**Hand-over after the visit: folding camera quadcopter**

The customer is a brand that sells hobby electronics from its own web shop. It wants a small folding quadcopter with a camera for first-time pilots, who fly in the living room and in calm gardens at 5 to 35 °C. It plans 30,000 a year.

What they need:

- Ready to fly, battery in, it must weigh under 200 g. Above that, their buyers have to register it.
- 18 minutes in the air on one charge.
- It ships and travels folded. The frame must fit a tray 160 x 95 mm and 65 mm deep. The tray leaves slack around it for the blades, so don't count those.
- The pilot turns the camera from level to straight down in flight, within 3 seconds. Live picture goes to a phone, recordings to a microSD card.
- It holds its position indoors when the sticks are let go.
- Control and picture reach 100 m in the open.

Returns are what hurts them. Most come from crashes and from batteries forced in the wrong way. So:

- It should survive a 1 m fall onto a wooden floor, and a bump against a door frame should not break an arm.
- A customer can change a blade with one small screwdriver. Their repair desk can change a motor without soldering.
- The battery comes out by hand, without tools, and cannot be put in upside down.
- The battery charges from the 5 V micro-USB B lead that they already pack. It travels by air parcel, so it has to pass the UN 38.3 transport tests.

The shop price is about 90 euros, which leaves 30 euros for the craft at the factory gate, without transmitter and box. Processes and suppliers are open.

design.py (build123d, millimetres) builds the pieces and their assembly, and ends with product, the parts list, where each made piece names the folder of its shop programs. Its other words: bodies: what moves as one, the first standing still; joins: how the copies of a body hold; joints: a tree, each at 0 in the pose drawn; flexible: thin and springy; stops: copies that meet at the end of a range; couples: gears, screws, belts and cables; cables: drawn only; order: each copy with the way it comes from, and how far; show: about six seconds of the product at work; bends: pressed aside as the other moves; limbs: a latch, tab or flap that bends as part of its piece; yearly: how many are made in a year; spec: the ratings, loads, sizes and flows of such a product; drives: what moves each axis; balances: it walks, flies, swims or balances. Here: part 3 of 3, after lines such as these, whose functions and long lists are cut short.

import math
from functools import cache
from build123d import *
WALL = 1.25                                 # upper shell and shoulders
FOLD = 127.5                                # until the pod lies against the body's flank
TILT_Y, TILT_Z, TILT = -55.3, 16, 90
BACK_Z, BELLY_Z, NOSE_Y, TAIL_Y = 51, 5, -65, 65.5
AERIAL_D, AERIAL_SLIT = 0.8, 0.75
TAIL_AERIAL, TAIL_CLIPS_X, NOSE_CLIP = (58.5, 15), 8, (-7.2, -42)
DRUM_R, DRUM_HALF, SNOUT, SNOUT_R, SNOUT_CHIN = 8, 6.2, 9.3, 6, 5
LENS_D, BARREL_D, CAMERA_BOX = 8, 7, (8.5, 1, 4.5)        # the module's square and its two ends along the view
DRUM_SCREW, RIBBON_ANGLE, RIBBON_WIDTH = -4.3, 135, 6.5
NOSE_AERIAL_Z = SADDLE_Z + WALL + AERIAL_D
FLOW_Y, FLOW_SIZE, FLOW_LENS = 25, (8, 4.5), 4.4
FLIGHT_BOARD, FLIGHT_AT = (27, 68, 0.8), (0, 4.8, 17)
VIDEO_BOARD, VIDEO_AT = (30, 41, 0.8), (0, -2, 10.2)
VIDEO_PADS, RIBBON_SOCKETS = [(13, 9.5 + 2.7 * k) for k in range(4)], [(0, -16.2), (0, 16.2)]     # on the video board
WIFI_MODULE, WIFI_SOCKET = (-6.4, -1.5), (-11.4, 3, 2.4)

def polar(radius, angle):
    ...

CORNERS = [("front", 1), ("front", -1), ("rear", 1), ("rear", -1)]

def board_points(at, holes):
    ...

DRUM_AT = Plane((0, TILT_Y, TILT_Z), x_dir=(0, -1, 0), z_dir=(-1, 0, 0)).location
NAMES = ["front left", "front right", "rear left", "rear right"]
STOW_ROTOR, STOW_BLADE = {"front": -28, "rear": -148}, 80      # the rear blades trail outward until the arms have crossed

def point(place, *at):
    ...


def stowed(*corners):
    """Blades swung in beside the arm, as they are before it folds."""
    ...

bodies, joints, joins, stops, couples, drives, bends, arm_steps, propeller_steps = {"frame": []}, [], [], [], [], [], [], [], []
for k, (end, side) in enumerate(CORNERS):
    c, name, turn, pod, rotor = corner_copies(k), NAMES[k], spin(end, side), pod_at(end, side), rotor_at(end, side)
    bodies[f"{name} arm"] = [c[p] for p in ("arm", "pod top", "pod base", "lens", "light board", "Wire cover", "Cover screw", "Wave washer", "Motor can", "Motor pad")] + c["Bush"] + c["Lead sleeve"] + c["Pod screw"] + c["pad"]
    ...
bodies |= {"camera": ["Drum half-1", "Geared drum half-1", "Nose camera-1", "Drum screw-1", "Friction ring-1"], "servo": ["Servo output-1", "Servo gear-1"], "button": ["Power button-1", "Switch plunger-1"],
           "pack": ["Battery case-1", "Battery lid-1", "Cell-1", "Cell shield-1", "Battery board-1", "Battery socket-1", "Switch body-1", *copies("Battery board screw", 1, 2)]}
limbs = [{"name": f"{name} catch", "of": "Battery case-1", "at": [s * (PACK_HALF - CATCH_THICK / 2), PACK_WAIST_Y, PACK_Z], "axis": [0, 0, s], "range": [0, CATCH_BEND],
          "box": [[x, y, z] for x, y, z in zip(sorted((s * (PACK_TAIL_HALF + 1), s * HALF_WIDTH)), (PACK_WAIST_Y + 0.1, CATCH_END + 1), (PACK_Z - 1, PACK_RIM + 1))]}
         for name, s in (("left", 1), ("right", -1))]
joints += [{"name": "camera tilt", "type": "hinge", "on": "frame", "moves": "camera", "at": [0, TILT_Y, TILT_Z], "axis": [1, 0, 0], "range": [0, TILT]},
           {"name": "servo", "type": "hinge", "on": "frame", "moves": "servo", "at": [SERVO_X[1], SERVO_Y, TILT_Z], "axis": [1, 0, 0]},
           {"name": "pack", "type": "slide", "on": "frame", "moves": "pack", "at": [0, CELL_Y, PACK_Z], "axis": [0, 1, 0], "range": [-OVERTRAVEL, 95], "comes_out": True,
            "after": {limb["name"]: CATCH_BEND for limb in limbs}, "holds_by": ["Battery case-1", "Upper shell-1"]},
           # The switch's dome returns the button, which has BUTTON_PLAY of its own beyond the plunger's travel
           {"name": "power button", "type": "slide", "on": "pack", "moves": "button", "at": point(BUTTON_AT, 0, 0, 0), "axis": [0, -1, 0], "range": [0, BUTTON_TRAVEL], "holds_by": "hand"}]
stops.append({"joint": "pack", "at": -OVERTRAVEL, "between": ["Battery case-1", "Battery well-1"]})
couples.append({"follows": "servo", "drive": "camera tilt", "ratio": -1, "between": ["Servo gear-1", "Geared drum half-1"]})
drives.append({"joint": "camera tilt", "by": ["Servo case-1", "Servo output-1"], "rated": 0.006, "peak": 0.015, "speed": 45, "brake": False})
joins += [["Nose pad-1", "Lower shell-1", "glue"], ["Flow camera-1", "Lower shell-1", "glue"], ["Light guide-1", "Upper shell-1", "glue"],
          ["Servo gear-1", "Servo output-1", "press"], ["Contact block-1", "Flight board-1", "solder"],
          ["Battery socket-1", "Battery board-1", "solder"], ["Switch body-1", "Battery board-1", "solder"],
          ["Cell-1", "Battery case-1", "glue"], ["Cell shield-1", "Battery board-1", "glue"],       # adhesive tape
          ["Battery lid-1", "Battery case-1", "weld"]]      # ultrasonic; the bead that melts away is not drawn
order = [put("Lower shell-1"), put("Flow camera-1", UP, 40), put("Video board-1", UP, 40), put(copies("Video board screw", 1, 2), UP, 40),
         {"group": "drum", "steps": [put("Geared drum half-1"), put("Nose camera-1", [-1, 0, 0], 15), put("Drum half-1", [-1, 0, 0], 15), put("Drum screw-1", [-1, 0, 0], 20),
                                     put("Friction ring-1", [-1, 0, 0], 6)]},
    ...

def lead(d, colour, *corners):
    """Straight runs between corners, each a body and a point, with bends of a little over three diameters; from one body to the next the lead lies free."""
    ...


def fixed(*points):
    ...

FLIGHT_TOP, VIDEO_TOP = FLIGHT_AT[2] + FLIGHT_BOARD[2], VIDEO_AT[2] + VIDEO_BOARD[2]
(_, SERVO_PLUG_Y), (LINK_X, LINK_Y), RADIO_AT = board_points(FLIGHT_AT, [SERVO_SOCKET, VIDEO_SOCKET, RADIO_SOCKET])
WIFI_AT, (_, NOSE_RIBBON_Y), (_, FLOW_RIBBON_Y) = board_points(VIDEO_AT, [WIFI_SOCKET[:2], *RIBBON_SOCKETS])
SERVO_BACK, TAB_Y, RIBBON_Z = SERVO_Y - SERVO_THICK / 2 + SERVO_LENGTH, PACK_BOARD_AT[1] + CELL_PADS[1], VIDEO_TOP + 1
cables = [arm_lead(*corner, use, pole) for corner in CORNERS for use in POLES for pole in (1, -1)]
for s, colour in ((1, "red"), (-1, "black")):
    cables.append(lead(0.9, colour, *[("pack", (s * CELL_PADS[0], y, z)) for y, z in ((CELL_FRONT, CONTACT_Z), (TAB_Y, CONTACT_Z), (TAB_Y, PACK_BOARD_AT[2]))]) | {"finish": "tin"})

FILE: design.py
for k, colour in enumerate(("brown", "red", "orange")):
    x, y, z = -8.2 - 0.7 * k, SERVO_BACK + 1.9, 24.6 + 0.7 * k
    cables.append(lead(0.6, colour, *fixed((x, SERVO_BACK, 18.6), (x, y, 18.6), (x, y, z), (x, SERVO_PLUG_Y, z), (k - 1, SERVO_PLUG_Y, z), (k - 1, SERVO_PLUG_Y, FLIGHT_TOP))))
for k, ((x, y), colour) in enumerate(zip(board_points(VIDEO_AT, VIDEO_PADS), ("yellow", "white", "black", "red"))):
    edge, pin = FLIGHT_BOARD[0] / 2 + 0.6, LINK_Y - 1.5 + k
    cables.append(lead(0.6, colour, *fixed((x, y, VIDEO_TOP), (x, y, 12.6), (edge, pin, 16), (edge, pin, 24), (LINK_X, pin, 24), (LINK_X, pin, FLIGHT_TOP))))
RIBBON_Y, CLIP_X, WIFI_Z = SERVO_BACK + 0.6, NOSE_CLIP[0], VIDEO_TOP + WIFI_SOCKET[2] + 0.5
cables += [lead(0.3, "#b8701e", *[("camera", point(DRUM_AT, *at, 0)) for at in ((CAMERA_BOX[1], 3.4), (-3.4, 3.4), polar(DRUM_R + 2, RIBBON_ANGLE))],
                *fixed((0, TILT_Y + 9, 33), (0, -38, 33), (0, -38, 24), (0, RIBBON_Y, 24), (0, RIBBON_Y, 15), (0, NOSE_RIBBON_Y - 6, RIBBON_Z), (0, NOSE_RIBBON_Y, RIBBON_Z), (0, NOSE_RIBBON_Y, VIDEO_TOP))),
           lead(0.3, "#b8701e", *fixed((0, FLOW_Y, BELLY_Z + WALL + FLOW_SIZE[1]), (0, FLOW_Y, RIBBON_Z), (0, FLOW_RIBBON_Y, RIBBON_Z), (0, FLOW_RIBBON_Y, VIDEO_TOP))),
           lead(AERIAL_D, "grey", *fixed((*RADIO_AT, FLIGHT_TOP), (*RADIO_AT, NOSE_AERIAL_Z), (CLIP_X, 0, NOSE_AERIAL_Z), (CLIP_X, NOSE_CLIP[1] - 5, NOSE_AERIAL_Z), (CLIP_X, NOSE_CLIP[1] - 3, BACK_Z - 1.5))),
           lead(AERIAL_D, "grey", *fixed((*WIFI_AT, WIFI_Z - 0.5), (CLIP_X, 20, WIFI_Z), (CLIP_X, 48, WIFI_Z), (-15, TAIL_AERIAL[0] - 6, TAIL_AERIAL[1]), (-15, *TAIL_AERIAL), (16, *TAIL_AERIAL)))]

GREY, BLACK, CHARCOAL = "#77767c plastic", "#252528 plastic", "#404044 plastic"
MOTOR = "coreless motor 8520, 17,000 rpm a volt, 3.7 V 3 A, 1 mm knurled shaft, with lead and plug"      # two of each hand, told by their leads' colours; one name for both
SERVO = "micro servo 2 g, 16 x 8.2 x 15.8, 3.7 V, with potentiometer"     # the kind without ears, held by its case
SWITCH = "side-push tact switch EVQ-PU, 12 V 50 mA"


def made(folder, material, finish, **more):
    return {"folder": folder, "material": material, "finish": finish, **more}


def bought(name, material, finish, grams):
    return {"bought": name, "material": material, "finish": finish, "grams": grams}


def screws(size, *names):
    return {f"{name} screw": {"bought": f"TAPPING {size}"} for name in names}


def all_rotors(angle):
    return {f"{name} rotor": angle for name in NAMES}


product = {
    "name": "Folding camera quadcopter",
    "yearly": 30000,
    "pieces": {
        "Lower shell": made("lower_shell", "ABS", GREY), "Upper shell": made("upper_shell", "ABS", GREY),
        "Light guide": made("light_guide", "PC", "clear"), "Nose pad": made("nose_pad", "rubber", "black rubber"), "Foot pad": made("foot_pad", "rubber", "black rubber"),
        **{f"{name.capitalize()} arm": made(f"{name} arm".replace(" ", "_"), "ABS", BLACK) for name in NAMES},
        "Wire cover": made("wire_cover", "ABS", BLACK), "Lead sleeve": bought("heat-shrink sleeve 2.4 x 6, adhesive-lined", "rubber", "black rubber", 0.01),
        "Detent spring": made("detent_spring", "acetal (POM)", "white plastic", flexible=True),
        "Wave washer": bought("wave washer 6.7 x 9.3 x 0.15, free height 0.75, 13 N at 0.4", "spring steel", "blackened steel", 0.04) | {"flexible": True},
        "Front pod top": made("front_pod_top", "ABS", BLACK), "Rear pod top": made("rear_pod_top", "ABS", BLACK),
        "Front pod base": made("front_pod_base", "ABS", BLACK), "Rear pod base": made("rear_pod_base", "ABS", BLACK),
        "Front lens": made("lens", "PC", "#aab4ff plastic"), "Rear lens": made("lens", "PC", "#ff9a90 plastic"),
        "Front light board": made("front_light_board", "FR4", "white"), "Rear light board": made("rear_light_board", "FR4", "white"),
        "Motor can": bought(MOTOR, "steel", "nickel", 5.4), "Motor rotor": bought(MOTOR, "steel", "steel", 0.06), "Motor pad": made("motor_pad", "foam", "black rubber"),
        "Pinion": made("pinion", "PA6", "white plastic"), "Main gear": made("main_gear", "acetal (POM)", "white plastic"),
        "Rotor shaft": made("rotor_shaft", "stainless steel 420", "stainless steel"),
        "Bush": bought("flanged oil-filled bush 2 x 4 x 3", "sintered iron", "blackened steel", 0.2),
        "Hub": made("hub", "ABS", BLACK), "Hub cap": made("hub_cap", "ABS", BLACK),
        "Clockwise blade": made("clockwise_blade", "PP", CHARCOAL), "Anticlockwise blade": made("anticlockwise_blade", "PP", CHARCOAL),
        "Drum half": made("drum_half", "PA6", BLACK), "Geared drum half": made("geared_drum_half", "PA6", BLACK), "Friction ring": made("friction_ring", "foam", "black rubber"),
        "Nose camera": bought("camera module OV5640, 1/4 inch, 120 degree lens, 2.8 V, with 24-pole flat cable", "plastic", "#1c2030 plastic", 1.2),
        "Servo case": bought(SERVO, "plastic", "blue plastic", 1.9), "Servo output": bought(SERVO, "plastic", "white plastic", 0.1),
        "Servo gear": made("servo_gear", "acetal (POM)", "white plastic"), "Camera saddle": made("camera_saddle", "ABS", BLACK),
        "Flow camera": bought("optical flow camera module BF3901, serial, 2.8 V, with 12-pole flat cable", "plastic", "black plastic", 0.5),
        "Video board": made("video_board", "FR4", "black"), "Flight board": made("flight_board", "FR4", "black"), "Battery board": made("battery_board", "FR4", "green"),
        "Arm socket": bought("Molex Pico-EZmate socket 78171-0002 with plug 78172-0002, 3 A", "PA6", "black plastic", 0.06),
        "Light socket": bought("Molex Pico-EZmate socket 78171-0003 with plug 78172-0003, 2 A", "PA6", "black plastic", 0.08),
        "Battery well": made("battery_well", "ABS", BLACK), "Battery case": made("battery_case", "ABS", CHARCOAL), "Battery lid": made("battery_lid", "ABS", CHARCOAL),
        "Contact block": bought("two-pole battery blade header 15 A, board-mounted, 21 high", "PA6", "black plastic", 1.6), "Battery socket": bought("two-pole battery blade socket 15 A", "PA6", "black plastic", 1),
        "Cell": bought("lithium polymer pouch cell 102765, 3.7 V 1800 mAh 10 C", "aluminium", "aluminium", 38), "Cell shield": made("cell_shield", "card", "#4a6a58 plastic"),
        "Power button": made("power_button", "ABS", GREY),
        "Switch body": bought(SWITCH, "plastic", "steel", 0.08), "Switch plunger": bought(SWITCH, "plastic", "black plastic", 0.01),
        **screws("1.7x6", "Pivot", "Shell"), **screws("1.4x6", "Pod"), **screws("1.4x4", "Cover", "Video board"), **screws("1.2x5", "Hub"),
        **screws("1.4x5", "Blade", "Drum", "Saddle", "Flight board", "Well", "Battery board"),
    },
    "bodies": bodies, "joins": joins, "joints": joints, "limbs": limbs, "stops": stops, "couples": couples, "bends": bends, "drives": drives, "cables": cables, "order": order,
    "balances": True,
    "show": [{"light": True, "seconds": 0.4},
             {"move": all_rotors(1080) | {"camera tilt": TILT}, "seconds": 2, "steady": True},
             {"move": all_rotors(1800) | {"camera tilt": 0}, "seconds": 1.4, "steady": True},
             {"move": stowed(0, 1, 2, 3) | {f"{name} rotor": 2160 + STOW_ROTOR[end] for name, (end, _) in zip(NAMES, CORNERS)}, "seconds": 0.8},
             {"move": {f"{name} fold": FOLD for name in NAMES[:2]}, "seconds": 1},
             {"move": {f"{name} fold": FOLD for name in NAMES[2:]}, "seconds": 1},
             {"move": all_rotors(2160 + STOW_ROTOR["front"]), "seconds": 0.5}],
    "spec": {"grams": 185, "size": [None, None, 58], "volts": 3.7, "watts": 22, "run_hours": 0.3},
}
